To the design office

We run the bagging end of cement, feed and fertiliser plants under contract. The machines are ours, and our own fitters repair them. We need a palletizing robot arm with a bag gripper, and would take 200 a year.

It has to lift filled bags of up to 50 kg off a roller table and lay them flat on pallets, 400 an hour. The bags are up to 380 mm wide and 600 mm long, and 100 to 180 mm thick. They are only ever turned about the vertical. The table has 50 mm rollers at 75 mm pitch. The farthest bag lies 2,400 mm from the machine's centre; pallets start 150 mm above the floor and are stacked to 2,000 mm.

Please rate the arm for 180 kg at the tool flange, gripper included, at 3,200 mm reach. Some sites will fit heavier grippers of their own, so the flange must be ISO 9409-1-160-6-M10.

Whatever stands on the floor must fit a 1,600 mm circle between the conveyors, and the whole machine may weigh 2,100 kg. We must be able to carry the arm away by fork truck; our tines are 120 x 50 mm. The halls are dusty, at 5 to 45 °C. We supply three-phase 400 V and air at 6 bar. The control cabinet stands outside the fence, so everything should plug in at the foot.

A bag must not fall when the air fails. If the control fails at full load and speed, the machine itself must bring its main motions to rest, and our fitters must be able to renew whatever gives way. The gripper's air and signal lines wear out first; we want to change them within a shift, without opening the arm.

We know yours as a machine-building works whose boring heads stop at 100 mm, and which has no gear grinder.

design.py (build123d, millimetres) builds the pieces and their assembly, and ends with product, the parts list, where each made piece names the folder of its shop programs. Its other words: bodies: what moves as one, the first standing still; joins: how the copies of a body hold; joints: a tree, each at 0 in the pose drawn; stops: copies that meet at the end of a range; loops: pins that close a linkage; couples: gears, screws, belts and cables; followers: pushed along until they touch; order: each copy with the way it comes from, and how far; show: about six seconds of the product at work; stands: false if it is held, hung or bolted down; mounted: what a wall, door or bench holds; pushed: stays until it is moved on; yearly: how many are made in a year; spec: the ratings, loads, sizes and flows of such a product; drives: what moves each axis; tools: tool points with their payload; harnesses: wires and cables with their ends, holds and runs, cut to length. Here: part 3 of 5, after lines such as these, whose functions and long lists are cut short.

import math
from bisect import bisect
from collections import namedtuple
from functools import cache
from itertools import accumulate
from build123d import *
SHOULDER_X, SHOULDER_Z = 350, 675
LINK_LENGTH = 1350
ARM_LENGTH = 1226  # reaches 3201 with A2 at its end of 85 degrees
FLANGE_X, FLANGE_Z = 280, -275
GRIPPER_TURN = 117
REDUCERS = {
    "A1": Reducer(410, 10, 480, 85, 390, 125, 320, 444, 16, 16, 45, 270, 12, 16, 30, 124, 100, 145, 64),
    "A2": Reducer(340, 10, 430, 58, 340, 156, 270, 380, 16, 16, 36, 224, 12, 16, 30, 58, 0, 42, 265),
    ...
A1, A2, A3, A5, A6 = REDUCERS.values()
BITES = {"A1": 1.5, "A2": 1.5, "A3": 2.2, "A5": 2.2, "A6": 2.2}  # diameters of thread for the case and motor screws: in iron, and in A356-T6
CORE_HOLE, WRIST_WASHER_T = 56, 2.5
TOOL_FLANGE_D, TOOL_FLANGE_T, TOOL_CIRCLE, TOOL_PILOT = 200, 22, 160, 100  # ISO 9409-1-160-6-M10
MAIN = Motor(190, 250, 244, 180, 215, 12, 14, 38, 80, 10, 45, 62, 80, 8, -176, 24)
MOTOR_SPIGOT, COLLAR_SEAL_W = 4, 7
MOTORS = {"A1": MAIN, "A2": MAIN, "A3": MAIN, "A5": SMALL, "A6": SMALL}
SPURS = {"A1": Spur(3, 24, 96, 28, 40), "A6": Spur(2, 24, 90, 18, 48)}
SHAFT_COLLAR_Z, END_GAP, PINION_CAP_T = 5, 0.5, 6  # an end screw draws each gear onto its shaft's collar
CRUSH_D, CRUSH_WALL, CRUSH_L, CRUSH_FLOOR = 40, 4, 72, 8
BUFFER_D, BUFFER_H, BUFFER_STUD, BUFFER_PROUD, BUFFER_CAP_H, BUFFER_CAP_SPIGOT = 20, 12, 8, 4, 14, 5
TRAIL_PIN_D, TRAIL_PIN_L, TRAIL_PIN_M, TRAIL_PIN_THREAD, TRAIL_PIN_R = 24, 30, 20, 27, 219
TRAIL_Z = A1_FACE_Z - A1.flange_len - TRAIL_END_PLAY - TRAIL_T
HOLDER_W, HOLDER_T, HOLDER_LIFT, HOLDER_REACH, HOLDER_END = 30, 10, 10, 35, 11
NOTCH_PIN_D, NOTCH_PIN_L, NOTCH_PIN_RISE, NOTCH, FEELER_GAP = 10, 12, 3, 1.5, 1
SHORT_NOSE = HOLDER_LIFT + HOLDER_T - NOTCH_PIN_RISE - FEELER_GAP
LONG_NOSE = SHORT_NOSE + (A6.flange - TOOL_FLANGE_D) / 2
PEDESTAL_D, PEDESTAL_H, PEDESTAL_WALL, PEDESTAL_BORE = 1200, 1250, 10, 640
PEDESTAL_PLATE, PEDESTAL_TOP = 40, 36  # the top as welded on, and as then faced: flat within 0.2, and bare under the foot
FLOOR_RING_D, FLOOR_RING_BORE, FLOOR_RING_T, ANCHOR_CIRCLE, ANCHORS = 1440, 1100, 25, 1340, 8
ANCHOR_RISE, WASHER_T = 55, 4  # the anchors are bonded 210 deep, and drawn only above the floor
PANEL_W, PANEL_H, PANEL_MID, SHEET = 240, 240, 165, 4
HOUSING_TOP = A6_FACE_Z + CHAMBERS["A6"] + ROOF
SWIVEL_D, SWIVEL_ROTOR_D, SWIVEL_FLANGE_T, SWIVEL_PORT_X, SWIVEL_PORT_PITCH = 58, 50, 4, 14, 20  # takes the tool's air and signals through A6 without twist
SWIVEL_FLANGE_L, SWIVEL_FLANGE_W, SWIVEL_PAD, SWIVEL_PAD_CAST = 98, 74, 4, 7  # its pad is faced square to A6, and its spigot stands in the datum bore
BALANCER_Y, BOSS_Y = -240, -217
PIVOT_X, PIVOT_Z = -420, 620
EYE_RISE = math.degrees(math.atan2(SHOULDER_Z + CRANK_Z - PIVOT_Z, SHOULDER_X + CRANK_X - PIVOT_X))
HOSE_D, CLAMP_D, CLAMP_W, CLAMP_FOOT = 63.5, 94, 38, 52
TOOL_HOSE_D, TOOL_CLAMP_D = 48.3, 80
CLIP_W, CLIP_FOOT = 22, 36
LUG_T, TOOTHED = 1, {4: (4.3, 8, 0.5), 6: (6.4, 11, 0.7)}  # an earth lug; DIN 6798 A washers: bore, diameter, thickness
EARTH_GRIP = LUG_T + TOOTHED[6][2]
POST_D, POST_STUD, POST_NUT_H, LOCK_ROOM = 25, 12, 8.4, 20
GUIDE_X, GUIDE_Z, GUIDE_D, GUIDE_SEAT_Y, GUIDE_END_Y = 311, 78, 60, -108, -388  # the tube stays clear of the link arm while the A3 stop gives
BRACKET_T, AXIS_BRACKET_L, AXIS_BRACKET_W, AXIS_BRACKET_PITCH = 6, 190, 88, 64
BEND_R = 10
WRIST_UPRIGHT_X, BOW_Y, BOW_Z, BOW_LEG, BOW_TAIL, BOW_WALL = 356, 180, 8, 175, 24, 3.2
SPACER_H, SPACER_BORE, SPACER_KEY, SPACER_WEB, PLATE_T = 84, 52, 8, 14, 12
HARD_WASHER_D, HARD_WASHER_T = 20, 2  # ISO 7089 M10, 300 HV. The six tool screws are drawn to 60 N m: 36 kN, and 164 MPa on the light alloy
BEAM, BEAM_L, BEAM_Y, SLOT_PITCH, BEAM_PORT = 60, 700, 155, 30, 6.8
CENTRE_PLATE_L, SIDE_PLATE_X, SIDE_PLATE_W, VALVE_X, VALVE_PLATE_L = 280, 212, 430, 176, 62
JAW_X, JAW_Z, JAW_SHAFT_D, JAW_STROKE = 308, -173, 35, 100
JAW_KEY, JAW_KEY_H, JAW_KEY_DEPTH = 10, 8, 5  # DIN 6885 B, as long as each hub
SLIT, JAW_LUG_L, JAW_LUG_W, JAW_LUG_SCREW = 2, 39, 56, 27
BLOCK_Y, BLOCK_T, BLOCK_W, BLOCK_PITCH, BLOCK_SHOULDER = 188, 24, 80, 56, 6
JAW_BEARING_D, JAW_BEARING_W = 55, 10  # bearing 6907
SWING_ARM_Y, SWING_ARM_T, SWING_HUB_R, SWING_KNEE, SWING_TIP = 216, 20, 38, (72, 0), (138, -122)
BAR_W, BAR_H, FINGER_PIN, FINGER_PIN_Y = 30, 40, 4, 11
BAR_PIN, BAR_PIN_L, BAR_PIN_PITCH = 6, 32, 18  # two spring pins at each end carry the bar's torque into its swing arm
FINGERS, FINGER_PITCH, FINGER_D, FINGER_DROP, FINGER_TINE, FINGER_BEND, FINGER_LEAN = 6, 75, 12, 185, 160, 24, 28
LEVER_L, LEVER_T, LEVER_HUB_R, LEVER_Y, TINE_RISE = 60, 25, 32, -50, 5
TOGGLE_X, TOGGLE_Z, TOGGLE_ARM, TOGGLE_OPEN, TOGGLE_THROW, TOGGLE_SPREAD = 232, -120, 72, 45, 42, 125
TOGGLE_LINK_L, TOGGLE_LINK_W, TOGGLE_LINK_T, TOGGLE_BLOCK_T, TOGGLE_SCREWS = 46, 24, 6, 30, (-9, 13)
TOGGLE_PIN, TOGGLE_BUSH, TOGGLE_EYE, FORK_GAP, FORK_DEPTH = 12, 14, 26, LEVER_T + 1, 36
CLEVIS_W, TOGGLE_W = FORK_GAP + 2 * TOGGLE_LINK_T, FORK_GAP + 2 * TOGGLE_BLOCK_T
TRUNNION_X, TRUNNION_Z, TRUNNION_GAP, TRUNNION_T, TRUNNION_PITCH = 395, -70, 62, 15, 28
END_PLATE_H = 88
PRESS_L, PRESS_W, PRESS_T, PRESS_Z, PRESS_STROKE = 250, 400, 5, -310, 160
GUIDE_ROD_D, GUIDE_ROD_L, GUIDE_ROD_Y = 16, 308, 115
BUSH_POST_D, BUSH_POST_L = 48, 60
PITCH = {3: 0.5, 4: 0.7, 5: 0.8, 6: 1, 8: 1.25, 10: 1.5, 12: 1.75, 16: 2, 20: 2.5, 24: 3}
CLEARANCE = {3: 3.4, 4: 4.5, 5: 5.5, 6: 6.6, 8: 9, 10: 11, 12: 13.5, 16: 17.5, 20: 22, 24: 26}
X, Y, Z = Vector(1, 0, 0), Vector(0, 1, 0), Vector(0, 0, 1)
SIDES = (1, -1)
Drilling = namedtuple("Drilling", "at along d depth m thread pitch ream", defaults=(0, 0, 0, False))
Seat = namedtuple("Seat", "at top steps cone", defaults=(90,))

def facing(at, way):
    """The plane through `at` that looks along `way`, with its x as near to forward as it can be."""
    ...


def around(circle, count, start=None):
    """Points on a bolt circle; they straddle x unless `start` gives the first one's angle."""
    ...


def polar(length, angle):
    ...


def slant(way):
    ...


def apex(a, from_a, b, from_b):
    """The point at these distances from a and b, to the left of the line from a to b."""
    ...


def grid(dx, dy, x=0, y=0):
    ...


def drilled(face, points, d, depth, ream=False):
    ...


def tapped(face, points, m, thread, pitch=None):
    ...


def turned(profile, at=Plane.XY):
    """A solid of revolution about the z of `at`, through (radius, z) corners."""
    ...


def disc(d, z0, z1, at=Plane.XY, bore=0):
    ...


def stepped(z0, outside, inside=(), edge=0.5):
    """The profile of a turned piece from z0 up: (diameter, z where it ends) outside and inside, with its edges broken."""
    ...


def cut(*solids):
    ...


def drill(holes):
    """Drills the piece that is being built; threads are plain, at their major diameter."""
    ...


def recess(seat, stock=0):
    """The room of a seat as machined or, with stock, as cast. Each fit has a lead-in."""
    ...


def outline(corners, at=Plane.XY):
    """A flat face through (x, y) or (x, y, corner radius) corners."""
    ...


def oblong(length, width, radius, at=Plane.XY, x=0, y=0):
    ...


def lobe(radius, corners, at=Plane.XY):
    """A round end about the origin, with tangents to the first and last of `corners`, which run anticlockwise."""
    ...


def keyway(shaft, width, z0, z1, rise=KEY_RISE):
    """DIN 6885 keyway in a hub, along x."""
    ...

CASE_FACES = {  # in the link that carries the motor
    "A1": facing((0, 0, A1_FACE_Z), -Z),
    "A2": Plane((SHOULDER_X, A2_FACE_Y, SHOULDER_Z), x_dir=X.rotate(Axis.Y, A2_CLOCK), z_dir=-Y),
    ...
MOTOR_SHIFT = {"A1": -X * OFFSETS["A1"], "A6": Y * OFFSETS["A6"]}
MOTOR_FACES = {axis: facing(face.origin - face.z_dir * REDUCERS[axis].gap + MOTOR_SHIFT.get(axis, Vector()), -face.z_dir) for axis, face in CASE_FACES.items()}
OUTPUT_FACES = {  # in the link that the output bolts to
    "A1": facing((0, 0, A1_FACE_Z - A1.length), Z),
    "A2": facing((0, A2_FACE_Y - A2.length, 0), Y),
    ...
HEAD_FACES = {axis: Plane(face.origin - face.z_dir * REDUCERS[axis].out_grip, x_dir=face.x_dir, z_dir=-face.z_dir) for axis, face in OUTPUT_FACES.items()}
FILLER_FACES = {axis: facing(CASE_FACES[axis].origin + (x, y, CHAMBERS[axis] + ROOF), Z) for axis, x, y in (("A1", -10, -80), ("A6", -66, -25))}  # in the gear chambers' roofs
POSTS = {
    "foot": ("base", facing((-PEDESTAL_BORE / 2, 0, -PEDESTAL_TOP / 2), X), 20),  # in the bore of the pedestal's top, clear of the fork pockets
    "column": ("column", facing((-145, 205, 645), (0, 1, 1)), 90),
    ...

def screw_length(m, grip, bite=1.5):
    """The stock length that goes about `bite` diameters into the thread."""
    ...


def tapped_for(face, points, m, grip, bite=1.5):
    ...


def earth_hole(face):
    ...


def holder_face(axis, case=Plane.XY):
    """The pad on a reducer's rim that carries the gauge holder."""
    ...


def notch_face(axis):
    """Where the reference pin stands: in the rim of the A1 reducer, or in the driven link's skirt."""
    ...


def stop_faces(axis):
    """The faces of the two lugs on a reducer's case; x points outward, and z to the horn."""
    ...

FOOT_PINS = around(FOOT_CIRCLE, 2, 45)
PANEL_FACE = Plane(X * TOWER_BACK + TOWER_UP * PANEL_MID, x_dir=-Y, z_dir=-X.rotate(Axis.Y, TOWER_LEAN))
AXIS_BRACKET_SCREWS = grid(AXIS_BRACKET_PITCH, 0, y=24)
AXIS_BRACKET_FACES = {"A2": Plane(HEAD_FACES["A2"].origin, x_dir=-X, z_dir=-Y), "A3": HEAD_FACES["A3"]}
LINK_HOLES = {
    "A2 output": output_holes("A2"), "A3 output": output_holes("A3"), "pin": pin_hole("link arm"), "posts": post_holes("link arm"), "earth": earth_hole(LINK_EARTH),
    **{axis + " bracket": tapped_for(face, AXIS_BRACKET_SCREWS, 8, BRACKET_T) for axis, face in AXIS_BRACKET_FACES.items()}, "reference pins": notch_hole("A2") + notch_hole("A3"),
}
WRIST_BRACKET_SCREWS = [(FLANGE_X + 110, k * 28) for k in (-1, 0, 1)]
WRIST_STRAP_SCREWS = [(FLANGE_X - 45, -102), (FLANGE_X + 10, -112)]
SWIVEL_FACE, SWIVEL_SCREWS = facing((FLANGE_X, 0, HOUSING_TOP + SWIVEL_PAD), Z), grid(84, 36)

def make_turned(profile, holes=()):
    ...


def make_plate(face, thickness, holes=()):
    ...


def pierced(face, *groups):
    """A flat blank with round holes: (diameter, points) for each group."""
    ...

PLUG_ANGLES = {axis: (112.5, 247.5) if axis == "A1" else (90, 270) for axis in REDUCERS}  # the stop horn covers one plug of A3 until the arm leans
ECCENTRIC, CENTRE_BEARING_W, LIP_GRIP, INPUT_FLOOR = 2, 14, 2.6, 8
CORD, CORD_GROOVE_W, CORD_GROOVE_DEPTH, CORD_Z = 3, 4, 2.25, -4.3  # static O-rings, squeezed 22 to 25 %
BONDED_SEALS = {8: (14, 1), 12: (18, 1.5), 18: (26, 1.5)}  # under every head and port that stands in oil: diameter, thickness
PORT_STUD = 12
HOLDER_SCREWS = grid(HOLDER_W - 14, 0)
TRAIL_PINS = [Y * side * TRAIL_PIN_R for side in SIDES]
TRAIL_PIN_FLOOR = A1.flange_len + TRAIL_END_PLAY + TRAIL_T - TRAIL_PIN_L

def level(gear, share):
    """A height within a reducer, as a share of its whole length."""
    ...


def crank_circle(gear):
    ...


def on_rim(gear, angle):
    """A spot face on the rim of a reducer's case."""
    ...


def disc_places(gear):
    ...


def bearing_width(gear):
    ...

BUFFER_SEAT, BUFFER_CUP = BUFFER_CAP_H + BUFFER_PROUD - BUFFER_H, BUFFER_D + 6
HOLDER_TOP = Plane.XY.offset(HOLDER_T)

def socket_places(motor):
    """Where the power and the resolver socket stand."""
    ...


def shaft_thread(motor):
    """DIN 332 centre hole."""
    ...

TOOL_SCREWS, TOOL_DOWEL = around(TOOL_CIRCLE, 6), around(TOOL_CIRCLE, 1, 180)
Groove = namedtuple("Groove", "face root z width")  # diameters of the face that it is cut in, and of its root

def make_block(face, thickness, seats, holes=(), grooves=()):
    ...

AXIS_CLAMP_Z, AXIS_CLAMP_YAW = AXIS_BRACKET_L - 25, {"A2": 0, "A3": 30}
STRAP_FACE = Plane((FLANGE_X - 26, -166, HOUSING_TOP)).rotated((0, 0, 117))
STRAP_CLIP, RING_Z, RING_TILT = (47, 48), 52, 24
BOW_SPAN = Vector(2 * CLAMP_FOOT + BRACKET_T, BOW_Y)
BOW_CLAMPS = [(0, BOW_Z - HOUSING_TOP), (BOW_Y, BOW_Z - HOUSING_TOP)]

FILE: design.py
def make_wrist_bow():
    """Leads the tool's lines over into the hollow A6; the rotary union there keeps them from twisting."""
    with BuildPart() as bow:
        with BuildLine(Plane.XZ):
            Line((0, -BOW_TAIL), (0, BOW_LEG))
            CenterArc((BOW_SPAN.length / 2, BOW_LEG), BOW_SPAN.length / 2, 180, -180)
            Line((BOW_SPAN.length, BOW_LEG), (BOW_SPAN.length, -BOW_TAIL))
        with BuildSketch(Plane.XY.offset(-BOW_TAIL)):
            Circle(TOOL_HOSE_D / 2)
            Circle(TOOL_HOSE_D / 2 - BOW_WALL, mode=Mode.SUBTRACT)
        sweep()
    return bow.part


def make_edge_bush(d, bore):
    """Keeps the lines off the edge of a pipe of this bore."""
    return make_turned(stepped(-10, [(bore + 0.6, 0), (d, 3)], [(round(bore) - 6, 3)], edge=1))


SWIVEL_INLETS = [Vector(SWIVEL_PORT_X, side * SWIVEL_PORT_PITCH / 2, SWIVEL_FLANGE_T + 10) for side in SIDES]  # signals, air

SWIVEL_OUTLETS = [Vector(-4, side * SWIVEL_PORT_PITCH / 2, CLIP_FOOT - SPACER_H) for side in SIDES]
INTERFACE_L = 44
INTERFACE_PORTS = [Vector(0, side * 11, CLAMP_FOOT) for side in SIDES]  # signals, air


def make_swivel_stator():
    """Hangs free in the A6 cable tube, by its flange and spigot."""
    end = FLANGE_Z + 20 - SWIVEL_FACE.origin.Z
    with BuildPart() as stator:
        extrude(pierced(oblong(SWIVEL_FLANGE_L, SWIVEL_FLANGE_W, 16), (CLEARANCE[5], SWIVEL_SCREWS)), SWIVEL_FLANGE_T)
        add([turned(stepped(end, [(SWIVEL_D, 0.5 - SWIVEL_PAD), (A6.tube - 0.05, 1)])), *(disc(15, -10, 0, Plane(port)) for port in SWIVEL_INLETS)])
        cut(turned(stepped(end, [(30.06, end + 15), (40, end + 115)], edge=0)))
    return stator.part


def make_swivel_rotor():
    """It floats in the gripper's spacer, 1 mm clear all round; a loose key turns it, and no side load reaches its bearings."""
    with BuildPart() as rotor:
        add(turned(stepped(LINES_Z - 12, [(SWIVEL_ROTOR_D, 19.9), (30, 35), (39, 130)])))
        add(keyway(SWIVEL_ROTOR_D, SPACER_KEY - 1, -SPACER_WEB, 6))
        extrude(oblong(SWIVEL_ROTOR_D, SWIVEL_ROTOR_D, 0, Plane.XY.offset(LINES_Z + 14), x=SWIVEL_OUTLETS[0].X + SWIVEL_ROTOR_D / 2), -30, mode=Mode.SUBTRACT)
    return rotor.part


def make_interface():
    """A holder with an M12 feed-through and a push-in union, where the dress pack plugs into the cable set"""
    with BuildPart() as holder:
        extrude(oblong(CLIP_W, 46, 4), CLAMP_FOOT + 12)
        add([disc(16, -INTERFACE_L / 2, INTERFACE_L / 2, facing(port, X)) for port in INTERFACE_PORTS])
        cut(disc(10, 0, POST_STUD + 3))
    return holder.part


def make_hose_cuff():
    """Two half shells screwed together over the hose and the guide tube, drawn as one ring"""
    return make_turned(stepped(-16, [(CLAMP_D, 28)], [(GUIDE_D, 0), (HOSE_D, 28)], edge=3))


def post_profile(length):
    return stepped(0, [(POST_D, length)], [(CLEARANCE[10], length)])


def make_post(length):
    return make_turned(post_profile(length))


def make_angle(foot, leg, at):
    """An angle of sheet: `foot` lies on z = 0 and `leg` rises at x = `at`, its outside; both are drawn from the outer corner."""
    t = BRACKET_T
    width = foot.edges().sort_by(Axis.X)[0].length
    with BuildPart() as angle:
        extrude(Pos(at, 0) * foot, t, dir=Z)
        extrude(Plane((at, 0, 0), x_dir=Z, z_dir=-X) * leg, t, dir=X)
        revolve(oblong(width, t, 0, Plane.YZ.offset(at + t + BEND_R), y=t / 2), Axis((at + t + BEND_R, 0, t + BEND_R), Y), 90)
    return angle.part


def axis_bracket_faces():
    start, half, corner = BRACKET_T + BEND_R, AXIS_BRACKET_W / 2, CLAMP_FOOT + BRACKET_T
    foot = outline([(start, -half), (46, -half, 6), (46, half, 6), (start, half)])
    leg = outline([(start, -half), (50, -half), (AXIS_BRACKET_L, -24, 10), (AXIS_BRACKET_L, 24, 10), (50, half), (start, half)])
    return pierced(foot, (CLEARANCE[8], [(corner - y, x) for x, y in AXIS_BRACKET_SCREWS])), pierced(leg, (CLEARANCE[10], [(AXIS_CLAMP_Z, 0)]))


def wrist_bracket_faces():
    start, high = BRACKET_T + BEND_R, BOW_Z - HOUSING_TOP
    foot = outline([(start, -56), (28, -56, 4), (28, -150, 30), (122, -150, 40), (122, 125, 40), (28, 125, 30), (28, 56, 4), (start, 56)])
    leg = outline([(start, -56), (30, -56), (high + 22, -24, 10), (high + 22, BOW_Y + 22, 10), (high - 22, BOW_Y + 22, 10), (high - 22, 34, 10), (30, 56), (start, 56)])
    return pierced(foot, (CLEARANCE[8], [(x - WRIST_UPRIGHT_X, y) for x, y in WRIST_BRACKET_SCREWS])), pierced(leg, (CLEARANCE[10], [(z, y) for y, z in BOW_CLAMPS]))


def make_axis_bracket():
    return make_angle(*axis_bracket_faces(), -CLAMP_FOOT - BRACKET_T)


def make_wrist_bracket():
    return make_angle(*wrist_bracket_faces(), WRIST_UPRIGHT_X)


def wrist_strap_faces():
    start, half = BRACKET_T + BEND_R, 22
    foot = outline([(start, -half), (20, -half, 3), (20, -72, 12), (46, -72, 12), (82, -20, 14), (66, 68, 14), (26, 68, 14), (20, half, 3), (start, half)])
    leg = outline([(start, -half), (RING_Z + half, -half, 12), (RING_Z + half, half, 12), (start, half)])
    screws = [STRAP_FACE.to_local_coords(Vector(x, y, HOUSING_TOP)) for x, y in WRIST_STRAP_SCREWS]
    return pierced(foot, (CLEARANCE[8], screws), (CLEARANCE[10], [STRAP_CLIP])), pierced(leg, (CLEARANCE[10], [(RING_Z, 0)]))


def make_wrist_strap():
    return make_angle(*wrist_strap_faces(), 0)


# ---------------------------------------------------------------- gripper

PLATE_Z = -SPACER_H - PLATE_T
LINES_Z = CLIP_FOOT - SPACER_H
INNER_SLOT, OUTER_SLOT = BEAM_Y - SLOT_PITCH / 2, BEAM_Y + SLOT_PITCH / 2
CENTRE_SCREWS = grid(CENTRE_PLATE_L - 50, 2 * INNER_SLOT) + grid(CENTRE_PLATE_L - 50, 2 * OUTER_SLOT)
VALVE_PLATE_SCREWS = grid(0, 2 * INNER_SLOT, x=VALVE_X)
SIDE_SCREWS = grid(0, 2 * INNER_SLOT, x=SIDE_PLATE_X + 22) + grid(0, 2 * OUTER_SLOT, x=BEAM_L / 2 - 16)
BLOCK_SCREWS = grid(BLOCK_PITCH, 2 * BLOCK_Y + BLOCK_T, x=JAW_X)
PRESS_SCREWS = grid(38, 38)  # ISO 21287, bore 40
GUIDE_RODS = grid(0, 2 * GUIDE_ROD_Y)
BUSH_SCREWS = around(38, 4)  # LMF16
BUSH_POST_SCREWS = grid(34, 0)
AIR_WAY_X = SIDE_PLATE_X + 46
AIR_CLIPS, AIR_CLIP_PIECES = {"near": (110, 58), "far": (-110, 58)}, {"near": "Wide air clip", "far": "Air clip"}
VALVE_L, VALVE_W, VALVE_H, VALVE_MID = 48, 136, 52, (VALVE_X + 8, 44)
VALVE_SCREWS = grid(0, VALVE_W - 24, *VALVE_MID)
CORE_HOLES = [(side * SLOT_PITCH / 2, side * SLOT_PITCH / 2) for side in SIDES]
SLOT_LIP = 2.5
T_SLOT = [(4.1, 0), (4.1, SLOT_LIP), (8, SLOT_LIP), (8, 5), (4, 9)]  # slot 8: half width, depth
JAW_AT, TOGGLE_AT, TRUNNION_AT = Vector(JAW_X, JAW_Z), Vector(TOGGLE_X, TOGGLE_Z), Vector(TRUNNION_X, TRUNNION_Z)
TOGGLE_EYES = [Vector(), polar(TOGGLE_ARM, TOGGLE_OPEN), polar(TOGGLE_THROW, TOGGLE_OPEN - TOGGLE_SPREAD)]  # pivot, clevis, knee
CLEVIS = TOGGLE_AT + TOGGLE_EYES[1] - TRUNNION_AT
TOGGLE_SWING = slant(apex(TOGGLE_AT, TOGGLE_ARM, TRUNNION_AT, CLEVIS.length + JAW_STROKE) - TOGGLE_AT) - TOGGLE_OPEN
KNEE, KNEE_SHUT = (TOGGLE_AT + TOGGLE_EYES[2].rotate(Axis.Z, turn) for turn in (0, TOGGLE_SWING))
LEVER_TIP, LEVER_SHUT = (apex(knee, TOGGLE_LINK_L, JAW_AT, LEVER_L) - JAW_AT for knee in (KNEE, KNEE_SHUT))
JAW_SWING = slant(LEVER_TIP) - slant(LEVER_SHUT)  # 51 degrees, from one end of the cylinder to the other; the tines then rise a little toward their tips
TOGGLE_YS = [LEVER_Y + side * (FORK_GAP + TOGGLE_BLOCK_T) / 2 for side in SIDES]
FINGER_UP = Y.rotate(Axis.Z, FINGER_LEAN)
BAR_SCREWS = [Vector(SWING_TIP) + FINGER_UP * side * BAR_H / 4 for side in SIDES]
BAR_PINS = [Vector(SWING_TIP) + polar(side * BAR_PIN_PITCH / 2, FINGER_LEAN) for side in SIDES]
FINGER_PLACES = [(k - (FINGERS - 1) / 2) * FINGER_PITCH for k in range(FINGERS)]
KEY_PLACES = [-SWING_ARM_Y - SWING_ARM_T / 2, LEVER_Y, SWING_ARM_Y + SWING_ARM_T / 2]
SHAFT_END = SWING_ARM_Y + SWING_ARM_T
TRUNNION_FOOT = TRUNNION_X - BEAM_L / 2 - PLATE_T
TRUNNION_YS = [LEVER_Y + side * (TRUNNION_GAP + TRUNNION_T) / 2 for side in SIDES]
FINGER_ANGLE = round(90 + FINGER_LEAN - JAW_SWING + TINE_RISE)
JAW_CYLINDER_L, JAW_PORTS, PORT_RISE = 70 + JAW_STROKE, (-32, -60 - JAW_STROKE), 36
PRESS_CYLINDER_L, PRESS_PORTS = 45 + PRESS_STROKE, (-10, -37 - PRESS_STROKE)
CYLINDER_W, RAIL_H, SENSOR_H = 54, 5, 8
# A magnetic position sensor lies along each cylinder, its lead at x = 0; the press stopping short tells that a bag is there
JAW_SENSOR_FACE, PRESS_SENSOR_FACE = facing((-40, 0, CYLINDER_W / 2 + RAIL_H), Z), Plane((14, -CYLINDER_W / 2 - RAIL_H, -40), x_dir=Z, z_dir=-Y)

SPACER = stepped(-SPACER_H, [(TOOL_FLANGE_D, 0), (TOOL_PILOT - 0.1, 6)], [(132, -SPACER_WEB), (SPACER_BORE, 6)])
PLATE_DOWELS = around(TOOL_CIRCLE, 3, 60)[::2]  # they centre and clock the gripper on its spacer, one way only
SPACER_END = facing(Z * -SPACER_H, -Z)
SPACER_HOLES = {
    "tool": drilled(SPACER_END, TOOL_SCREWS, CLEARANCE[10], SPACER_H + 1), "dowel": drilled(Plane.XY, TOOL_DOWEL, 10.03, 13, ream=True), "plate": drilled(SPACER_END, PLATE_DOWELS, 10, 13, ream=True),
    "lines": drilled(facing((TOOL_FLANGE_D / 2, 0, LINES_Z), X), [(0, 0)], 40, 42),
}
BUSH_POST_BOLTS = [Vector(rod) + p for rod in GUIDE_RODS for p in BUSH_POST_SCREWS]
CENTRE_PLATE_HOLES = drilled(Plane.XY.offset(PLATE_T), PRESS_SCREWS + BUSH_POST_BOLTS, CLEARANCE[6], PLATE_T + 1) + drilled(Plane.XY.offset(PLATE_T), PLATE_DOWELS, 10.03, PLATE_T + 3, ream=True)
SIDE_PLATE_HOLES = drilled(Plane.XY.offset(PLATE_T), [(TOGGLE_X + x, y) for x in TOGGLE_SCREWS for y in TOGGLE_YS], CLEARANCE[8], PLATE_T + 1)
BUSH_POST = stepped(0, [(BUSH_POST_D, BUSH_POST_L)], [(CLEARANCE[16], BUSH_POST_L)])
BUSH_POST_HOLES = {"plate": tapped_for(facing((0, 0, 0), -Z), BUSH_POST_SCREWS, 6, PLATE_T, 2), "bush": tapped_for(Plane.XY.offset(BUSH_POST_L), BUSH_SCREWS, 4, 6)}
BEAM_HOLES = [Drilling(Vector(side * BEAM_L / 2, y, z), X * -side, BEAM_PORT, 24, 8, 18, PITCH[8]) for side in SIDES for y, z in CORE_HOLES]
BLOCK_SEAT = Seat(Plane.XY.offset(BLOCK_T), 0, [(JAW_BEARING_D - 0.02, BLOCK_SHOULDER - BLOCK_T, "fit"), (JAW_BEARING_D - 6, -BLOCK_T, "spot")])
BLOCK_GROOVE = Groove(JAW_BEARING_D, 58, BLOCK_SHOULDER + JAW_BEARING_W + 2.15 / 2, 2.15)  # DIN 472
BLOCK_HOLES = tapped_for(facing((0, PLATE_Z - JAW_Z, BLOCK_T / 2), Y), grid(BLOCK_PITCH, 0), 10, PLATE_T)
SHAFT_HOLES = [h for side in SIDES for h in tapped(facing(Z * side * SHAFT_END, Z * side), [(0, 0)], 8, 14)]
BAR_HOLES = {
    "ends": [h for side in SIDES for h in tapped_for(facing(Z * side * SWING_ARM_Y, Z * side), grid(0, BAR_H / 2), 8, SWING_ARM_T, 1.8)],
    "end pins": [h for side in SIDES for h in drilled(facing(Z * side * SWING_ARM_Y, Z * side), grid(BAR_PIN_PITCH, 0), BAR_PIN, BAR_PIN_L - SWING_ARM_T + 2)],
    "fingers": [h for z in FINGER_PLACES for h in drilled(facing((0, BAR_H / 2, z), Y), [(0, 0)], FINGER_D + 0.1, BAR_H + 1)],
    "pins": [h for z in FINGER_PLACES for h in drilled(facing((BAR_W / 2, FINGER_PIN_Y, z), X), [(0, 0)], FINGER_PIN, BAR_W + 1)],
}
FINGER_HOLE = drilled(facing((FINGER_D / 2, FINGER_PIN_Y, 0), X), [(0, 0)], FINGER_PIN, FINGER_D + 1)
HUB_BORE, HUB_GRIP = JAW_SHAFT_D + 0.02, HARD_WASHER_T + (JAW_LUG_W + SLIT) / 2
Hub = namedtuple("Hub", "thickness slit")  # a clamp hub, and the bearing of its slit from the key
LEVER_HUB, SWING_HUB = Hub(LEVER_T, 270), Hub(SWING_ARM_T, 180)


def lug_face(hub):
    """Where the washer of a clamp hub's screw lies."""
    across = polar(1, hub.slit + 90)
    return facing(polar(JAW_LUG_SCREW, hub.slit) + across * JAW_LUG_W / 2 + Z * hub.thickness / 2, across)


def lug_holes(hub):
    """Clear as far as the slit, and tapped through beyond it."""
    near = (JAW_LUG_W + SLIT) / 2
    return drilled(lug_face(hub), [(0, 0)], CLEARANCE[10], near - SLIT / 2) + tapped(lug_face(hub).offset(-near), [(0, 0)], 10, near + 3)


LEVER_HOLES = drilled(Plane.XY.offset(LEVER_T), [LEVER_TIP], TOGGLE_BUSH, LEVER_T + 3, ream=True) + lug_holes(LEVER_HUB)
SWING_ARM_HOLES = drilled(Plane.XY.offset(SWING_ARM_T), BAR_SCREWS, CLEARANCE[8], SWING_ARM_T + 1) + lug_holes(SWING_HUB)
SWING_PIN_HOLES = drilled(Plane.XY.offset(SWING_ARM_T), BAR_PINS, BAR_PIN, SWING_ARM_T + 1)
TOGGLE_CRANK_HOLES = drilled(Plane.XY.offset(LEVER_T), TOGGLE_EYES, TOGGLE_BUSH, LEVER_T + 3, ream=True)
TOGGLE_LINK_HOLES = drilled(Plane.XY.offset(TOGGLE_LINK_T), [(0, 0), (TOGGLE_LINK_L, 0)], TOGGLE_PIN, TOGGLE_LINK_T + 3, ream=True)
TOGGLE_BLOCK_HOLES = {
    "pin": drilled(Plane.XY.offset(TOGGLE_BLOCK_T), [(0, 0)], TOGGLE_PIN, TOGGLE_BLOCK_T + 3, ream=True),
    "top": [h for x in TOGGLE_SCREWS for h in tapped_for(facing((x, PLATE_Z - TOGGLE_Z, TOGGLE_BLOCK_T / 2), Y), [(0, 0)], 8, PLATE_T)],
}
TRUNNION_HOLES = {
    "bush": drilled(Plane.XY.offset(TRUNNION_T), [(0, 0)], 18, TRUNNION_T + 3, ream=True),
    "foot": [h for y in (0, TRUNNION_PITCH) for h in tapped_for(facing((-TRUNNION_FOOT, y, TRUNNION_T / 2), -X), [(0, 0)], 6, PLATE_T, 2)],
}
JAW_SPACER_L = SWING_ARM_Y - BLOCK_Y - BLOCK_SHOULDER - JAW_BEARING_W
JAW_SPACER = stepped(0, [(JAW_SHAFT_D + 6, JAW_SPACER_L)], [(JAW_SHAFT_D + 0.2, JAW_SPACER_L)], edge=0.3)
JAW_CAP = stepped(0, [(44, 5)], [(CLEARANCE[8], 5)])
GUIDE_ROD_HOLE = tapped(facing((0, 0, 0), -Z), [(0, 0)], 8, 14)


def beam_section():
    """Slotted profile 60 x 60: its outline, and its voids."""
    slot = [(-w, d) for w, d in T_SLOT] + T_SLOT[::-1]
    side = [(1.5 - BEAM / 2, 0), *((mid * SLOT_PITCH / 2 + w, d) for mid in (-1, 1) for w, d in slot), (BEAM / 2 - 1.5, 0)]
    void = [(-9, 21), (-9, 11), (-4, 6), (-4, 3), (4, 3), (4, 6), (9, 11)]
    def all_round(points):
        return [tuple(round(v, 3) for v in Vector(x, depth - BEAM / 2).rotate(Axis.Z, 90 * k))[:2] for k in range(4) for x, depth in points]
    return all_round(side), all_round(void)


def make_beam():
    outside, void = beam_section()
    with BuildPart() as beam:
        extrude(Plane.YZ * pierced(outline(outside) - outline(void), (BEAM_PORT, grid(SLOT_PITCH, SLOT_PITCH))), BEAM_L / 2, both=True)
        cut(*(disc(h.m, 0, h.thread, facing(h.at, h.along)) for h in BEAM_HOLES))
    return beam.part


def make_slot_nut():
    with BuildPart() as nut:
        extrude(outline([(-7.6, 0), (7.6, 0), (7.6, 2.3), (4, 5.9), (-4, 5.9), (-7.6, 2.3)], Plane.YZ), 10, both=True)
        Hole(4)
    return nut.part


def centre_plate_blank():
    return pierced(oblong(CENTRE_PLATE_L, 2 * BEAM_Y + BEAM, 8), (CLEARANCE[10], [*TOOL_SCREWS, *AIR_CLIPS.values()]), (CLEARANCE[8], CENTRE_SCREWS), (GUIDE_ROD_D + 2, GUIDE_RODS))


def toggle_way():
    """The slot in which a toggle crank's arm swings."""
    return oblong(JAW_STROKE + 20, FORK_GAP + 4, 4, x=TOGGLE_X + 1, y=LEVER_Y)


def valve_plate_blank():
    return pierced(oblong(VALVE_PLATE_L, 2 * BEAM_Y + BEAM, 8, x=VALVE_X) - toggle_way(), (CLEARANCE[8], VALVE_PLATE_SCREWS + VALVE_SCREWS))


def side_plate_blank():
    """With a slot for the toggle, and a way for the air hoses."""
    x0, x1, half = SIDE_PLATE_X, BEAM_L / 2 - 0.5, SIDE_PLATE_W / 2
    face = outline([(x0, -half, 8), (x1, -half, 4), (x1, half, 4), (x0, half, 8)]) - toggle_way()
    return pierced(face - oblong(56, 90, 14, x=AIR_WAY_X, y=74), (CLEARANCE[8], SIDE_SCREWS), (CLEARANCE[10], BLOCK_SCREWS))


END_SCREWS = [(side * BEAM_Y + y, BEAM / 2 - SPACER_H + z) for side in SIDES for y, z in CORE_HOLES]
TRUNNION_SCREWS = [(y, TRUNNION_Z + z) for y in TRUNNION_YS for z in (0, TRUNNION_PITCH)]
END_PLATE_HOLES = drilled(Plane.XY.offset(PLATE_T), TRUNNION_SCREWS, CLEARANCE[6], PLATE_T + 1)
END_HOSE_WAY = (34, -52)


def end_plate_blank():
    face = oblong(2 * BEAM_Y + BEAM, END_PLATE_H, 6, y=BEAM - SPACER_H - END_PLATE_H / 2) - oblong(CLEVIS_W + 8, 56, 6, x=LEVER_Y, y=TRUNNION_Z + 4)
    return pierced(face, (CLEARANCE[8], END_SCREWS), (32, [END_HOSE_WAY]))


def bearing_block_outline():
    return lobe(SWING_HUB_R, [(BLOCK_W / 2, PLATE_Z - JAW_Z), (-BLOCK_W / 2, PLATE_Z - JAW_Z)])


def trunnion_block_blank():
    return lobe(20, [(12 - TRUNNION_FOOT, TRUNNION_PITCH + 14), (-TRUNNION_FOOT, TRUNNION_PITCH + 14), (-TRUNNION_FOOT, -20)])


def toggle_block_outline():
    return lobe(16, [(TOGGLE_SCREWS[1] + 10, PLATE_Z - TOGGLE_Z), (TOGGLE_SCREWS[0] - 10, PLATE_Z - TOGGLE_Z)])


def clamp_lug(hub):
    return oblong(JAW_LUG_L, JAW_LUG_W, 2, Plane.XY.rotated((0, 0, hub.slit)), JAW_LUG_L / 2)


def washer_flat(hub):
    return oblong(HARD_WASHER_D + 4, HARD_WASHER_D, 2, Plane.XY.rotated((0, 0, hub.slit)), JAW_LUG_SCREW, (JAW_LUG_W + HARD_WASHER_D) / 2)


def swing_arm_blank():
    knee, tip = Vector(SWING_KNEE), Vector(SWING_TIP)
    across = (tip - knee).normalized().rotate(Axis.Z, 90) * 17
    with BuildSketch() as blank:
        add(outline([(0, -26), (knee.X - 12, -26, 20), tuple(tip - across)[:2], tuple(tip + across)[:2], (knee.X + 14, 26, 45), (0, 26)]))
        Circle(SWING_HUB_R)
        with Locations(tip):
            Circle(27)
        add(clamp_lug(SWING_HUB))
        add(washer_flat(SWING_HUB), mode=Mode.SUBTRACT)
    return blank.face()


def lever_blank():
    with BuildSketch() as blank:
        add(lobe(TOGGLE_EYE / 2, [(LEVER_L, 4 - LEVER_HUB_R), (LEVER_L, LEVER_HUB_R - 4)], Plane(LEVER_TIP, x_dir=-LEVER_TIP)))
        Circle(LEVER_HUB_R)
        add(clamp_lug(LEVER_HUB))
    return blank.face()


def toggle_crank_blank():
    with BuildSketch() as blank:
        for eye in TOGGLE_EYES[1:]:
            SlotCenterPoint(eye / 2, eye, TOGGLE_EYE)
        fillet(blank.vertices().sort_by_distance(polar(TOGGLE_EYE / 2, TOGGLE_OPEN - TOGGLE_SPREAD / 2))[0], 12)
    return blank.face()


def toggle_link_blank():
    with BuildSketch() as blank:
        SlotCenterPoint((TOGGLE_LINK_L / 2, 0), (0, 0), TOGGLE_LINK_W)
    return blank.face()


def make_gripper_spacer():
    with BuildPart() as spacer:
        add(make_turned(SPACER, SPACER_HOLES))
        cut(keyway(SPACER_BORE, SPACER_KEY, -SPACER_WEB, 6))
    return spacer.part


def make_bush_post():
    return make_turned(BUSH_POST, BUSH_POST_HOLES)


def make_centre_plate():
    return make_plate(centre_plate_blank(), PLATE_T, CENTRE_PLATE_HOLES)


def make_valve_plate():
    return make_plate(valve_plate_blank(), PLATE_T)


def make_side_plate():
    return make_plate(side_plate_blank(), PLATE_T, SIDE_PLATE_HOLES)


def make_end_plate():
    return make_plate(end_plate_blank(), PLATE_T, END_PLATE_HOLES)


def make_bearing_block():
    return make_block(bearing_block_outline(), BLOCK_T, [BLOCK_SEAT], BLOCK_HOLES, [BLOCK_GROOVE])


def make_trunnion_block():
    return make_plate(trunnion_block_blank(), TRUNNION_T, TRUNNION_HOLES)


def make_toggle_block():
    return make_plate(toggle_block_outline(), TOGGLE_BLOCK_T, TOGGLE_BLOCK_HOLES)


def make_toggle_crank():
    return make_plate(toggle_crank_blank(), LEVER_T, TOGGLE_CRANK_HOLES)


def make_toggle_link():
    return make_plate(toggle_link_blank(), TOGGLE_LINK_T, TOGGLE_LINK_HOLES)


def hub_seat(hub):
    return Seat(Plane.XY.offset(hub.thickness), 0, [(HUB_BORE, -hub.thickness - 0.5, "fit")])


def make_clamped(face, hub, holes):
    with BuildPart() as lever:
        extrude(face, hub.thickness, dir=Z)
        cut(recess(hub_seat(hub)), keyway(JAW_SHAFT_D, JAW_KEY, 0, hub.thickness))
        drill(holes)
        extrude(oblong(JAW_LUG_L, SLIT, 0, Plane.XY.rotated((0, 0, hub.slit)), JAW_LUG_L / 2 + 1), hub.thickness, mode=Mode.SUBTRACT)
    return lever.part


def make_swing_arm():
    return make_clamped(swing_arm_blank(), SWING_HUB, SWING_ARM_HOLES + SWING_PIN_HOLES)


def make_jaw_lever():
    return make_clamped(lever_blank(), LEVER_HUB, LEVER_HOLES)


def make_jaw_spacer():
    return make_turned(JAW_SPACER)


def make_jaw_cap():
    return make_turned(JAW_CAP)


def make_press_plate():
    return make_plate(press_plate_blank(), PRESS_T)


def make_guide_rod():
    return make_turned(stepped(0, [(GUIDE_ROD_D, GUIDE_ROD_L)], edge=0), GUIDE_ROD_HOLE)


def make_jaw_shaft():
    with BuildPart() as shaft:
        Cylinder(JAW_SHAFT_D / 2, 2 * SHAFT_END)
        with BuildSketch(Plane.YZ.offset(JAW_SHAFT_D / 2 - JAW_KEY_DEPTH)):
            with Locations((0, LEVER_Y)):
                SlotCenterToCenter(LEVER_T, JAW_KEY, rotation=90)
            with Locations(*grid(0, 2 * SHAFT_END)):
                SlotCenterToCenter(2 * SWING_ARM_T, JAW_KEY, rotation=90)
        extrude(amount=5, mode=Mode.SUBTRACT)
        drill(SHAFT_HOLES)
    return shaft.part


def make_finger_bar():
    with BuildPart() as bar:
        Box(BAR_W, BAR_H, 2 * SWING_ARM_Y)
        drill(BAR_HOLES)
    return bar.part


def make_finger():
    """Cross-pinned at its upper end; the tine points to -x."""
    with BuildPart() as finger:
        with BuildLine():
            shank = Line((0, BAR_H / 2), (0, -FINGER_DROP))
            knee = JernArc(shank @ 1, shank % 1, FINGER_BEND, -FINGER_ANGLE)
            Line(knee @ 1, knee @ 1 + (knee % 1) * FINGER_TINE)
        with BuildSketch(Plane.XZ.offset(-BAR_H / 2)):
            Circle(FINGER_D / 2)
        sweep()
        drill(FINGER_HOLE)
    return finger.part


def make_spring_pin(d, length):
    """ISO 8752: slit, and 0.5 wider when free; drawn nearly as it sits"""
    with BuildPart() as pin:
        with BuildSketch():
            Circle(d / 2 + 0.04)
            Circle(d / 2 + 0.04 - d / 5, mode=Mode.SUBTRACT)
            with Locations((d / 2, 0)):
                Rectangle(d, 0.5, mode=Mode.SUBTRACT)
        extrude(amount=length)
    return pin.part


def sensor_outline(stroke, face=Plane.XY):
    return oblong(stroke, 12, 2, face, -stroke / 2)


def sensor_screws(stroke):
    return grid(stroke - 20, 0, -stroke / 2)


def sensor_rail(face, stroke):
    """Adds a sensor's rail to the cylinder that is being built; its two slot nuts are drawn as threads"""
    extrude(sensor_outline(stroke, face), -RAIL_H - 1)
    cut(*(disc(3, -RAIL_H, 0, face.shift_origin(face.from_local_coords(p))) for p in sensor_screws(stroke)))


def make_jaw_cylinder():
    """Round air cylinder, 50 bore, on a front trunnion; the rod leaves along x."""
    with BuildPart() as cylinder:
        Box(30, TRUNNION_GAP - 0.6, 58)
        add(turned(stepped(-JAW_CYLINDER_L, [(58, 26 - JAW_CYLINDER_L), (CYLINDER_W, -38), (56, -10)], edge=1), Plane.YZ))
        add(disc(15.94, -TRUNNION_GAP / 2 - TRUNNION_T, TRUNNION_GAP / 2 + TRUNNION_T, Plane.XZ))
        add([disc(12, 18, PORT_RISE, facing(X * x, Y)) for x in JAW_PORTS])
        sensor_rail(JAW_SENSOR_FACE, JAW_STROKE)
        cut(turned(stepped(5 - JAW_CYLINDER_L, [(44, -58 - JAW_STROKE), (50, -38), (44, -26), (20.08, 16)], edge=0), Plane.YZ), *(disc(4, 0, PORT_RISE, facing(X * x, Y)) for x in JAW_PORTS))
    return cylinder.part


def make_jaw_rod():
    """Piston, rod and clevis, drawn in."""
    reach = CLEVIS.length
    with BuildPart() as rod:
        add(turned(stepped(-58 - JAW_STROKE, [(49.92, -38 - JAW_STROKE), (20, reach - FORK_DEPTH - 4)]), Plane.YZ))
        with Locations((reach - FORK_DEPTH / 2, 0, 0)):
            Box(FORK_DEPTH + TOGGLE_LINK_W, CLEVIS_W, TOGGLE_LINK_W)
        with Locations((reach, 0, 0)):
            Box(2 * FORK_DEPTH, FORK_GAP, TOGGLE_LINK_W, mode=Mode.SUBTRACT)
        cut(disc(TOGGLE_PIN, -CLEVIS_W, CLEVIS_W, facing(X * reach, Y)))
    return rod.part


def make_position_sensor(stroke):
    return make_plate(pierced(sensor_outline(stroke), (CLEARANCE[3], sensor_screws(stroke))), SENSOR_H)


def make_clevis_pin(grip):
    return make_turned(stepped(-3, [(17, 0), (TOGGLE_PIN - 0.04, grip + 0.3), (9, grip + 1.45), (TOGGLE_PIN - 0.04, grip + 4)], edge=0.3))


def make_pin_clip():
    with BuildPart() as clip:
        with BuildSketch():
            Circle(9.25)
            Circle(4.5, mode=Mode.SUBTRACT)
            Polygon((0, -3.8), (3, -3.8), (10, -7), (10, 7), (3, 3.8), (0, 3.8), align=None, mode=Mode.SUBTRACT)
        extrude(amount=1.1)
    return clip.part


def make_press_cylinder():
    with BuildPart() as cylinder:
        extrude(oblong(CYLINDER_W, CYLINDER_W, 7), -PRESS_CYLINDER_L)
        add([disc(12, 20, PORT_RISE, facing(Z * z, X)) for z in PRESS_PORTS])
        sensor_rail(PRESS_SENSOR_FACE, PRESS_STROKE)
        cut(turned(stepped(-PRESS_CYLINDER_L, [(16.08, 5 - PRESS_CYLINDER_L), (34, -34 - PRESS_STROKE), (40, -14), (34, -7)], edge=0)), *(disc(4, 0, PORT_RISE, facing(Z * z, X)) for z in PRESS_PORTS))
        cut(*(disc(6, -15, 0, Plane(p)) for p in PRESS_SCREWS))
    return cylinder.part


def make_press_rod():
    end = PRESS_Z + PRESS_T - PLATE_Z
    return make_turned(stepped(end, [(16, -34), (39.92, -14)]), tapped(facing(Z * end, -Z), [(0, 0)], 8, 14))


def press_plate_blank():
    return pierced(oblong(PRESS_L, PRESS_W, 12), (CLEARANCE[8], [(0, 0), *GUIDE_RODS]))


def make_linear_bush():
    with BuildPart() as bush:
        extrude(pierced(Face(Wire.make_circle(BUSH_POST_D / 2)), (CLEARANCE[4], BUSH_SCREWS)), 6)
        add(disc(28, 0, 70))
        Hole(GUIDE_ROD_D / 2 + 0.03)
    return bush.part


VALVE_OUTLETS = [Vector(VALVE_L / 2 + 8, y, 28) for y in (-20, -4, 12, 26, 42, 56)]
VALVE_INLETS = [Vector(-VALVE_L / 2 - 4, y, 34) for y in (-38, -56)]  # signals, air
VALVE_INPUTS = {name: Vector(VALVE_L / 2 + 4, y, 41) for name, y in (("right jaw", -36), ("left jaw", 19), ("press", 49))}


def make_valve_terminal():
    """A bus node with three sensor inputs, and three 5/2 valves on a manifold, with pilot checks, throttles, a regulator for the press and a pressure switch."""
    with BuildPart() as terminal:
        extrude(oblong(VALVE_L, VALVE_W, 3), VALVE_H - 4)
        with Locations((0, 18, VALVE_H - 4)), GridLocations(0, 31, 1, 3):
            Box(VALVE_L - 4, 27, 20)
        add([disc(11, -10, 0, facing(port, X)) for port in (*VALVE_OUTLETS, *VALVE_INPUTS.values())] + [disc(14, -6, 0, facing(port, -X)) for port in VALVE_INLETS])
        cut(*(disc(8, 0, 16, Plane(p)) for p in grid(0, VALVE_W - 24)))
    return terminal.part


# ---------------------------------------------------------------- where each copy sits, in the order of assembly

ROBOT = Pos(0, 0, PEDESTAL_H) * Rot(0, 0, -90)
LINK = ROBOT * Pos(SHOULDER_X, 0, SHOULDER_Z)
ARM = LINK * Pos(0, 0, LINK_LENGTH)
WRIST = ARM * Pos(ARM_LENGTH, 0, 0)
HAND = WRIST * Pos(FLANGE_X, 0, FLANGE_Z) * Rot(0, 0, GRIPPER_TURN)
BALANCER = ROBOT * Pos(PIVOT_X, BALANCER_Y, PIVOT_Z) * Rot(0, -EYE_RISE, 0)
PANEL = ROBOT * PANEL_FACE.location
VALVES = HAND * Pos(*VALVE_MID, -SPACER_H)
FRAMES = {"base": ROBOT, "column": ROBOT, "link arm": LINK, "arm": ARM, "swing frame": WRIST, "hand": HAND}
CHAIN = {"A1": ("base", "column"), "A2": ("column", "link arm"), "A3": ("link arm", "arm"), "A5": ("arm", "swing frame"), "A6": ("swing frame", "hand")}
HOSTS = {"A1": "column", "A2": "column", "A3": "arm", "A5": "swing frame", "A6": "swing frame"}  # the link that carries the motor
SOCKET_WAYS = {"A1": (Y, X), "A2": (-X, -Y - Z), "A3": (-X, -Y), "A5": (-Z, X), "A6": (-X, -Y)}  # the motor's side that they stand on, and where they look

# Cap screws are grade 12.9; where a bare head bears on light alloy it is drawn to 200 MPa there (M6 9 N m, M8 18, M10 35).
# Screws, studs and nuts are torqued with thread locker, which the joins leave out
# The A1 and A6 motors stand on flange sealant

places, bodies, joins, screw_sizes, units, sensors, earths = {}, {"base": []}, [], set(), {}, {}, {}


def point(frame, *at):
    return (frame * Pos(Vector(*at))).position


def way(frame, direction=Z):
    return point(frame, direction) - frame.position


def fit(piece, body, *spots):
    """Places copies of a piece on a body, and gives their names."""
    names = [f"{piece}-{len(places.setdefault(piece, [])) + k + 1}" for k in range(len(spots))]
    places[piece] += spots
    bodies.setdefault(body, []).extend(names)
    return names


def put(names, direction=None, travel=0):
    return {"put": names, "from": direction, "travel": travel} if travel else {"put": names}


def lay(piece, body, spots, travel, join=None, side=1):
    """Steps that bring copies in along their own z; `join` is (the copy that each is joined to, how)."""
    steps = {}
    for name, spot in zip(fit(piece, body, *spots), spots):
        steps.setdefault(tuple(round(v, 5) + 0 for v in way(spot) * side), []).append(name)
        if join:
            joins.append([name, *join])
    return [put(names, direction, travel) for direction, names in steps.items()]


def last(piece):
    return f"{piece}-{len(places[piece])}"


def aside(name, steps, direction, travel):
    return [{"group": name, "steps": steps}, put(["@" + name], direction, travel)]


def screws(body, frame, face, points, m, grip, bite=1.5):
    """Cap screws whose heads bear on `face`."""
    length = screw_length(m, grip, bite)
    screw_sizes.add((m, length))
    return lay(f"Screw M{m}x{length}", body, [frame * face.location * Pos(Vector(p)) for p in points], length + 5)


def screws_into(body, frame, holes, grip, bite=1.5, clear=5):
    m = holes[0].m
    length = screw_length(m, grip, bite)
    screw_sizes.add((m, length))
    return lay(f"Screw M{m}x{length}", body, [frame * facing(h.at - h.along * grip, -h.along).location for h in holes], length + clear)

def sealed_screw(body, spot, m, grip, clear=5):
    """A cap screw on a bonded seal, which lies at `spot`."""
    thickness = BONDED_SEALS[m][1]
    return lay(f"Bonded seal M{m}", body, [spot], clear + 20) + screws_into(body, spot, tapped_for(Plane.XY.offset(-grip), [(0, 0)], m, grip), grip + thickness, clear=clear)


def sealed_port(piece, body, spots, m=12):
    """Screws a piece into an oil port, on a bonded seal."""
    return lay(f"Bonded seal M{m}", body, spots, PORT_STUD) + lay(piece, body, [spot * Pos(0, 0, BONDED_SEALS[m][1]) for spot in spots], PORT_STUD + 2)


def earth_screw(name, body, face, travel=5):
    spot = FRAMES[body] * face.location
    steps = lay("Toothed washer M6", body, [spot], travel) + screws_into(body, FRAMES[body], earth_hole(face), EARTH_GRIP, clear=travel)
    earths[name] = (steps[-1]["put"][0], spot * Pos(0, 0, EARTH_GRIP - LUG_T))
    return steps


def earth_stud(name, sheet, at):
    """Screwed through a sheet from outside; the lug lies under its nut."""
    inside = sheet * facing(at, -Z).location
    steps = [*lay("Earth stud", "base", [sheet * Pos(*at, SHEET)], 20), *lay("Toothed washer M6", "base", [inside], 20), *lay("Earth nut", "base", [inside * Pos(0, 0, EARTH_GRIP)], 20)]
    earths[name] = (last("Earth stud"), inside * Pos(0, 0, EARTH_GRIP - LUG_T))
    return steps


def driven_link(axis):
    return next(link for link in CHAIN[axis] if link != HOSTS[axis])


def case_place(axis):
    return FRAMES[HOSTS[axis]] * CASE_FACES[axis].location


def motor_place(axis):
    face = MOTOR_FACES[axis]
    return FRAMES[HOSTS[axis]] * Plane(face.origin, x_dir=SOCKET_WAYS[axis][0], z_dir=-face.z_dir).location


def socket_spots(axis):
    frame, (side, mouth) = FRAMES[HOSTS[axis]], SOCKET_WAYS[axis]
    return [Plane(point(motor_place(axis), place.origin), x_dir=way(frame, mouth), z_dir=way(frame, side)).location for place in socket_places(MOTORS[axis])]


def mount_reducer(axis, casting):
    """The reducer goes into the link that carries its motor."""
    gear, host, driven, case = REDUCERS[axis], HOSTS[axis], driven_link(axis), case_place(axis)
    carrier = FRAMES[driven] * OUTPUT_FACES[axis].location * Rot(180, 0, 0) * Pos(0, 0, -gear.length)
    unit = [*fit(f"{axis} reducer case", host, case), *fit(f"{axis} main bearing", host, case * Pos(0, 0, level(gear, 0.34) - bearing_width(gear)), case * Pos(0, 0, level(gear, 0.61))),
            *fit(f"{axis} output seal", host, case * Pos(0, 0, gear.length - 16)), *fit(f"{axis} carrier", driven, carrier),
            *fit(f"{axis} cycloid disc", driven, *(carrier * place for place in disc_places(gear))),
            *fit(f"{axis} crankshaft", driven, *(carrier * Pos(p) for p in around(crank_circle(gear), 3, 0)))]
    rings = lay(f"{axis} pilot O-ring", host, [case * Pos(0, 0, CORD_Z)], 90, side=-1)
    if gear.tube:
        spur = SPURS[axis]
        sun = Plane(case.position, x_dir=way(FRAMES[host], MOTOR_SHIFT[axis]), z_dir=way(case)).location * Rot(0, 0, 180 / spur.wheel)
        unit += fit(f"{axis} input gear", f"{axis} centre gear", sun) + fit(f"{axis} centre bearing", host, *(case * Pos(0, 0, level(gear, share)) for share in (0.16, 0.66)))
        wheel = lay(f"{axis} centre wheel", f"{axis} centre gear", [sun * Pos(0, 0, -spur.near - spur.width)], 40, (f"{axis} input gear-1", "press"), -1)
        steps = lay(f"{axis} cable tube", host, [case], 120, (casting, "glue")) + aside(f"{axis} reducer", [put(unit), *rings, *wheel], way(case), 240)
        steps += lay(f"{axis} face O-ring", driven, [case * Pos(0, 0, gear.length - CORD_GROOVE_DEPTH / 2)], 30)
    else:
        steps = aside(f"{axis} reducer", [put(unit), *rings, *buffer_steps(axis, host, case, stop_faces(axis))], way(case), 60)
    steps += screws(host, case, Plane.XY.offset(gear.case_grip), around(gear.case_circle, gear.case_count), gear.case_m, gear.case_grip, BITES[axis])
    steps += sealed_port("Oil plug", host, [case * on_rim(gear, angle).location for angle in PLUG_ANGLES[axis]])
    return steps + (lay("Filler plug", host, [FRAMES[host] * FILLER_FACES[axis].location], 420) if gear.tube else [])


def buffer_steps(axis, body, frame, faces):
    spots, steps = [frame * face.location for face in faces], []
    if axis == "A5":
        return lay("A5 buffer", body, spots, BUFFER_STUD + 2)
    for spot in spots:
        mouth = spot * Pos(0, 0, CRUSH_L)
        steps += [*lay("Crush tube", body, [spot], 10), *screws_into(body, spot, tapped_for(Plane.XY, [(0, 0)], 8, CRUSH_FLOOR), CRUSH_FLOOR, clear=CRUSH_L),
                  *lay("Buffer cap", body, [mouth], 10, (last("Crush tube"), "press")), *lay("Stop buffer", body, [mouth * Pos(0, 0, BUFFER_SEAT)], BUFFER_STUD + BUFFER_H)]
    return steps


def trailing_stop_steps():
    pins = [case_place("A1") * Pos(p.X, p.Y, TRAIL_PIN_FLOOR + TRAIL_PIN_L) for p in TRAIL_PINS]
    return lay("Trailing stop", "trailing stop", [ROBOT * Pos(0, 0, TRAIL_Z)], 60, side=-1) + lay("Stop screw", "column", pins, 50)


def reference_pin(axis, body, frame, piece):
    return lay("Reference pin", body, [frame * notch_face(axis).location], NOTCH_PIN_L, (piece, "press"))


def gauge_steps(axis):
    host, spot = HOSTS[axis], case_place(axis) * holder_face(axis).location
    cartridge, nose = ("Long gauge cartridge", LONG_NOSE) if axis == "A6" else ("Gauge cartridge", SHORT_NOSE)
    return [*lay("Gauge holder", host, [spot], 10), *screws(host, spot, HOLDER_TOP, HOLDER_SCREWS, 5, HOLDER_T), *lay(cartridge, host, [spot * Pos(0, HOLDER_REACH, HOLDER_T)], nose + 2)]


def output_screws(axis):
    gear, driven = REDUCERS[axis], driven_link(axis)
    face, points = HEAD_FACES[axis], around(gear.out_circle, gear.out_count)
    if driven != "arm":
        return screws(driven, FRAMES[driven], face, points, gear.out_m, gear.out_grip)
    washers = lay("Wrist washer", driven, [ARM * face.location * Pos(p) for p in points], 140)  # bare heads would sink into the light alloy
    return washers + screws(driven, ARM, face.offset(WRIST_WASHER_T), points, gear.out_m, gear.out_grip + WRIST_WASHER_T, 1.1)


def mount_motor(axis, casting):
    """The motor gets its pinion or input gear on the bench. A lip seal keeps the oil from each: on the shaft's collar behind a pinion, else on the input gear."""
    motor, host, spot, rotor = MOTORS[axis], HOSTS[axis], motor_place(axis), f"{axis} rotor"
    size = "Main" if motor is MAIN else "Wrist"
    unit = [*(name for part in ("housing", "stator", "brake", "resolver") for name in fit(f"{size} motor {part}", host, spot)),
            *fit(f"{size} motor bearing", host, *(spot * Pos(0, 0, -share * motor.length) for share in (0.1, 0.68))), *fit(f"{size} motor rotor", rotor, spot)]
    sockets = fit(f"{size} motor socket", host, *socket_spots(axis))
    units[axis] = {"stator": last(f"{size} motor stator"), "rotor": last(f"{size} motor rotor"), "sockets": sockets}
    if axis in SPURS:
        seal = []
        cap = spot * Pos(0, 0, motor.shaft_len + END_GAP)
        gearing = [*lay(f"{axis} motor seal", host, [spot * Pos(0, 0, MOTOR_SPIGOT - COLLAR_SEAL_W)], motor.shaft_len + 10, (last(f"{size} motor housing"), "press")),
                   *lay(f"{axis} pinion", rotor, [spot], motor.shaft_len), *lay(f"{axis} pinion cap", rotor, [cap], 40),
                   *screws_into(rotor, spot, shaft_thread(motor), END_GAP + PINION_CAP_T, 1.4, 30)]
    else:
        gearing = lay(f"{axis} input gear", rotor, [spot * Pos(0, 0, REDUCERS[axis].gap)], motor.shaft_len) + sealed_screw(rotor, spot * Pos(0, 0, motor.shaft_len + INPUT_FLOOR), motor.m, INPUT_FLOOR, 100)
        seal = lay(f"{size} input seal", host, [spot * Pos(0, 0, 13 - motor.seal_w)], 280, (casting, "press"), -1)
    return [*seal, *aside(f"{axis} motor", [put(unit + sockets), *gearing], -way(spot), 380),
            *screws(host, FRAMES[host], MOTOR_FACES[axis].offset(motor.flange), around(motor.circle, 4), motor.m, motor.flange, BITES[axis])]


def pedestal_steps():
    """MIG welded, then faced, drilled and painted."""
    floor = ROBOT * Pos(0, 0, -PEDESTAL_H)
    steps = [put(fit("Floor ring", "base", floor)), *lay("Pedestal shell", "base", [floor * Pos(0, 0, FLOOR_RING_T)], 30, ("Floor ring-1", "weld"))]
    gussets = fit("Gusset", "base", *(floor * Rot(0, 0, 360 * k / ANCHORS) * Pos(PEDESTAL_D / 2, PEDESTAL_WALL / 2, FLOOR_RING_T) * Plane.XZ.location for k in range(ANCHORS)))
    joins.extend([gusset, other, "weld"] for gusset in gussets for other in ("Floor ring-1", "Pedestal shell-1"))
    anchors = [floor * Pos(x, y, FLOOR_RING_T) for x, y in around(ANCHOR_CIRCLE, ANCHORS)]
    return [*steps, put(gussets, Z, PEDESTAL_H), *lay("Pedestal top", "base", [ROBOT * Pos(0, 0, -PEDESTAL_TOP)], 30, ("Pedestal shell-1", "weld")),
            *lay("Floor anchor", "base", [spot * Pos(0, 0, ANCHOR_RISE - FLOOR_RING_T) for spot in anchors], 30), *lay("Foot washer", "base", anchors, 50),
            *lay("Anchor nut", "base", [spot * Pos(0, 0, WASHER_T) for spot in anchors], 50), *lay("Foot pin", "base", [ROBOT * Pos(x, y, -25) for x, y in FOOT_PINS], 40, ("Pedestal top-1", "press"))]


TOOL_CLAMP = "Tool hose clamp"
clamps = {}  # name: the copy, and its place at the middle of the ring


def clamp(name, piece, body, spot):
    steps = lay(piece, body, [spot], 16)
    clamps[name] = (last(piece), spot * Pos(0, 0, CLAMP_FOOT if piece.endswith("clamp") else CLIP_FOOT))
    return steps


def clamp_on_post(name, heading, piece="Hose clamp", onward=()):
    """One nut draws the stud tight over its post; the clamp is turned to its heading, and a second nut locks it. `onward` leads out of a hollow."""
    body, face, height = POSTS[name]
    spot, length = FRAMES[body] * Plane(face.origin, x_dir=heading, z_dir=face.z_dir).location, height - LOCK_ROOM
    steps = lay(f"Stud M10x{height + 2 * POST_STUD}", body, [spot * Pos(0, 0, height + POST_STUD)], 16) + (lay(f"Post {length}", body, [spot], height + 16) if length else [])
    for z in (length, height - POST_NUT_H):
        steps += lay("Post nut", body, [spot * Pos(0, 0, z)], height + 16 - z)
    steps += clamp(name, piece, body, spot * Pos(0, 0, height))
    return [{"put": step["put"], "path": [Vector(step["from"]) * step["travel"], *onward]} for step in steps] if onward else steps


def clamp_on_sheet(name, body, spot, piece="Hose clamp", sheet=BRACKET_T):
    return clamp(name, piece, body, spot) + screws(body, spot, facing(Z * -sheet, -Z), [(0, 0)], 10, sheet, 1.2)


def axis_bracket_steps(axis):
    spot = LINK * AXIS_BRACKET_FACES[axis].location * Rot(0, 0, -90)
    return [*lay("Axis bracket", "link arm", [spot], 240), *screws_into("link arm", LINK, LINK_HOLES[f"{axis} bracket"], BRACKET_T, clear=200),
            *clamp_on_sheet(f"{axis} axis", "link arm", spot * Plane((-CLAMP_FOOT, 0, AXIS_CLAMP_Z), x_dir=Z.rotate(Axis.X, AXIS_CLAMP_YAW[axis]), z_dir=X).location)]
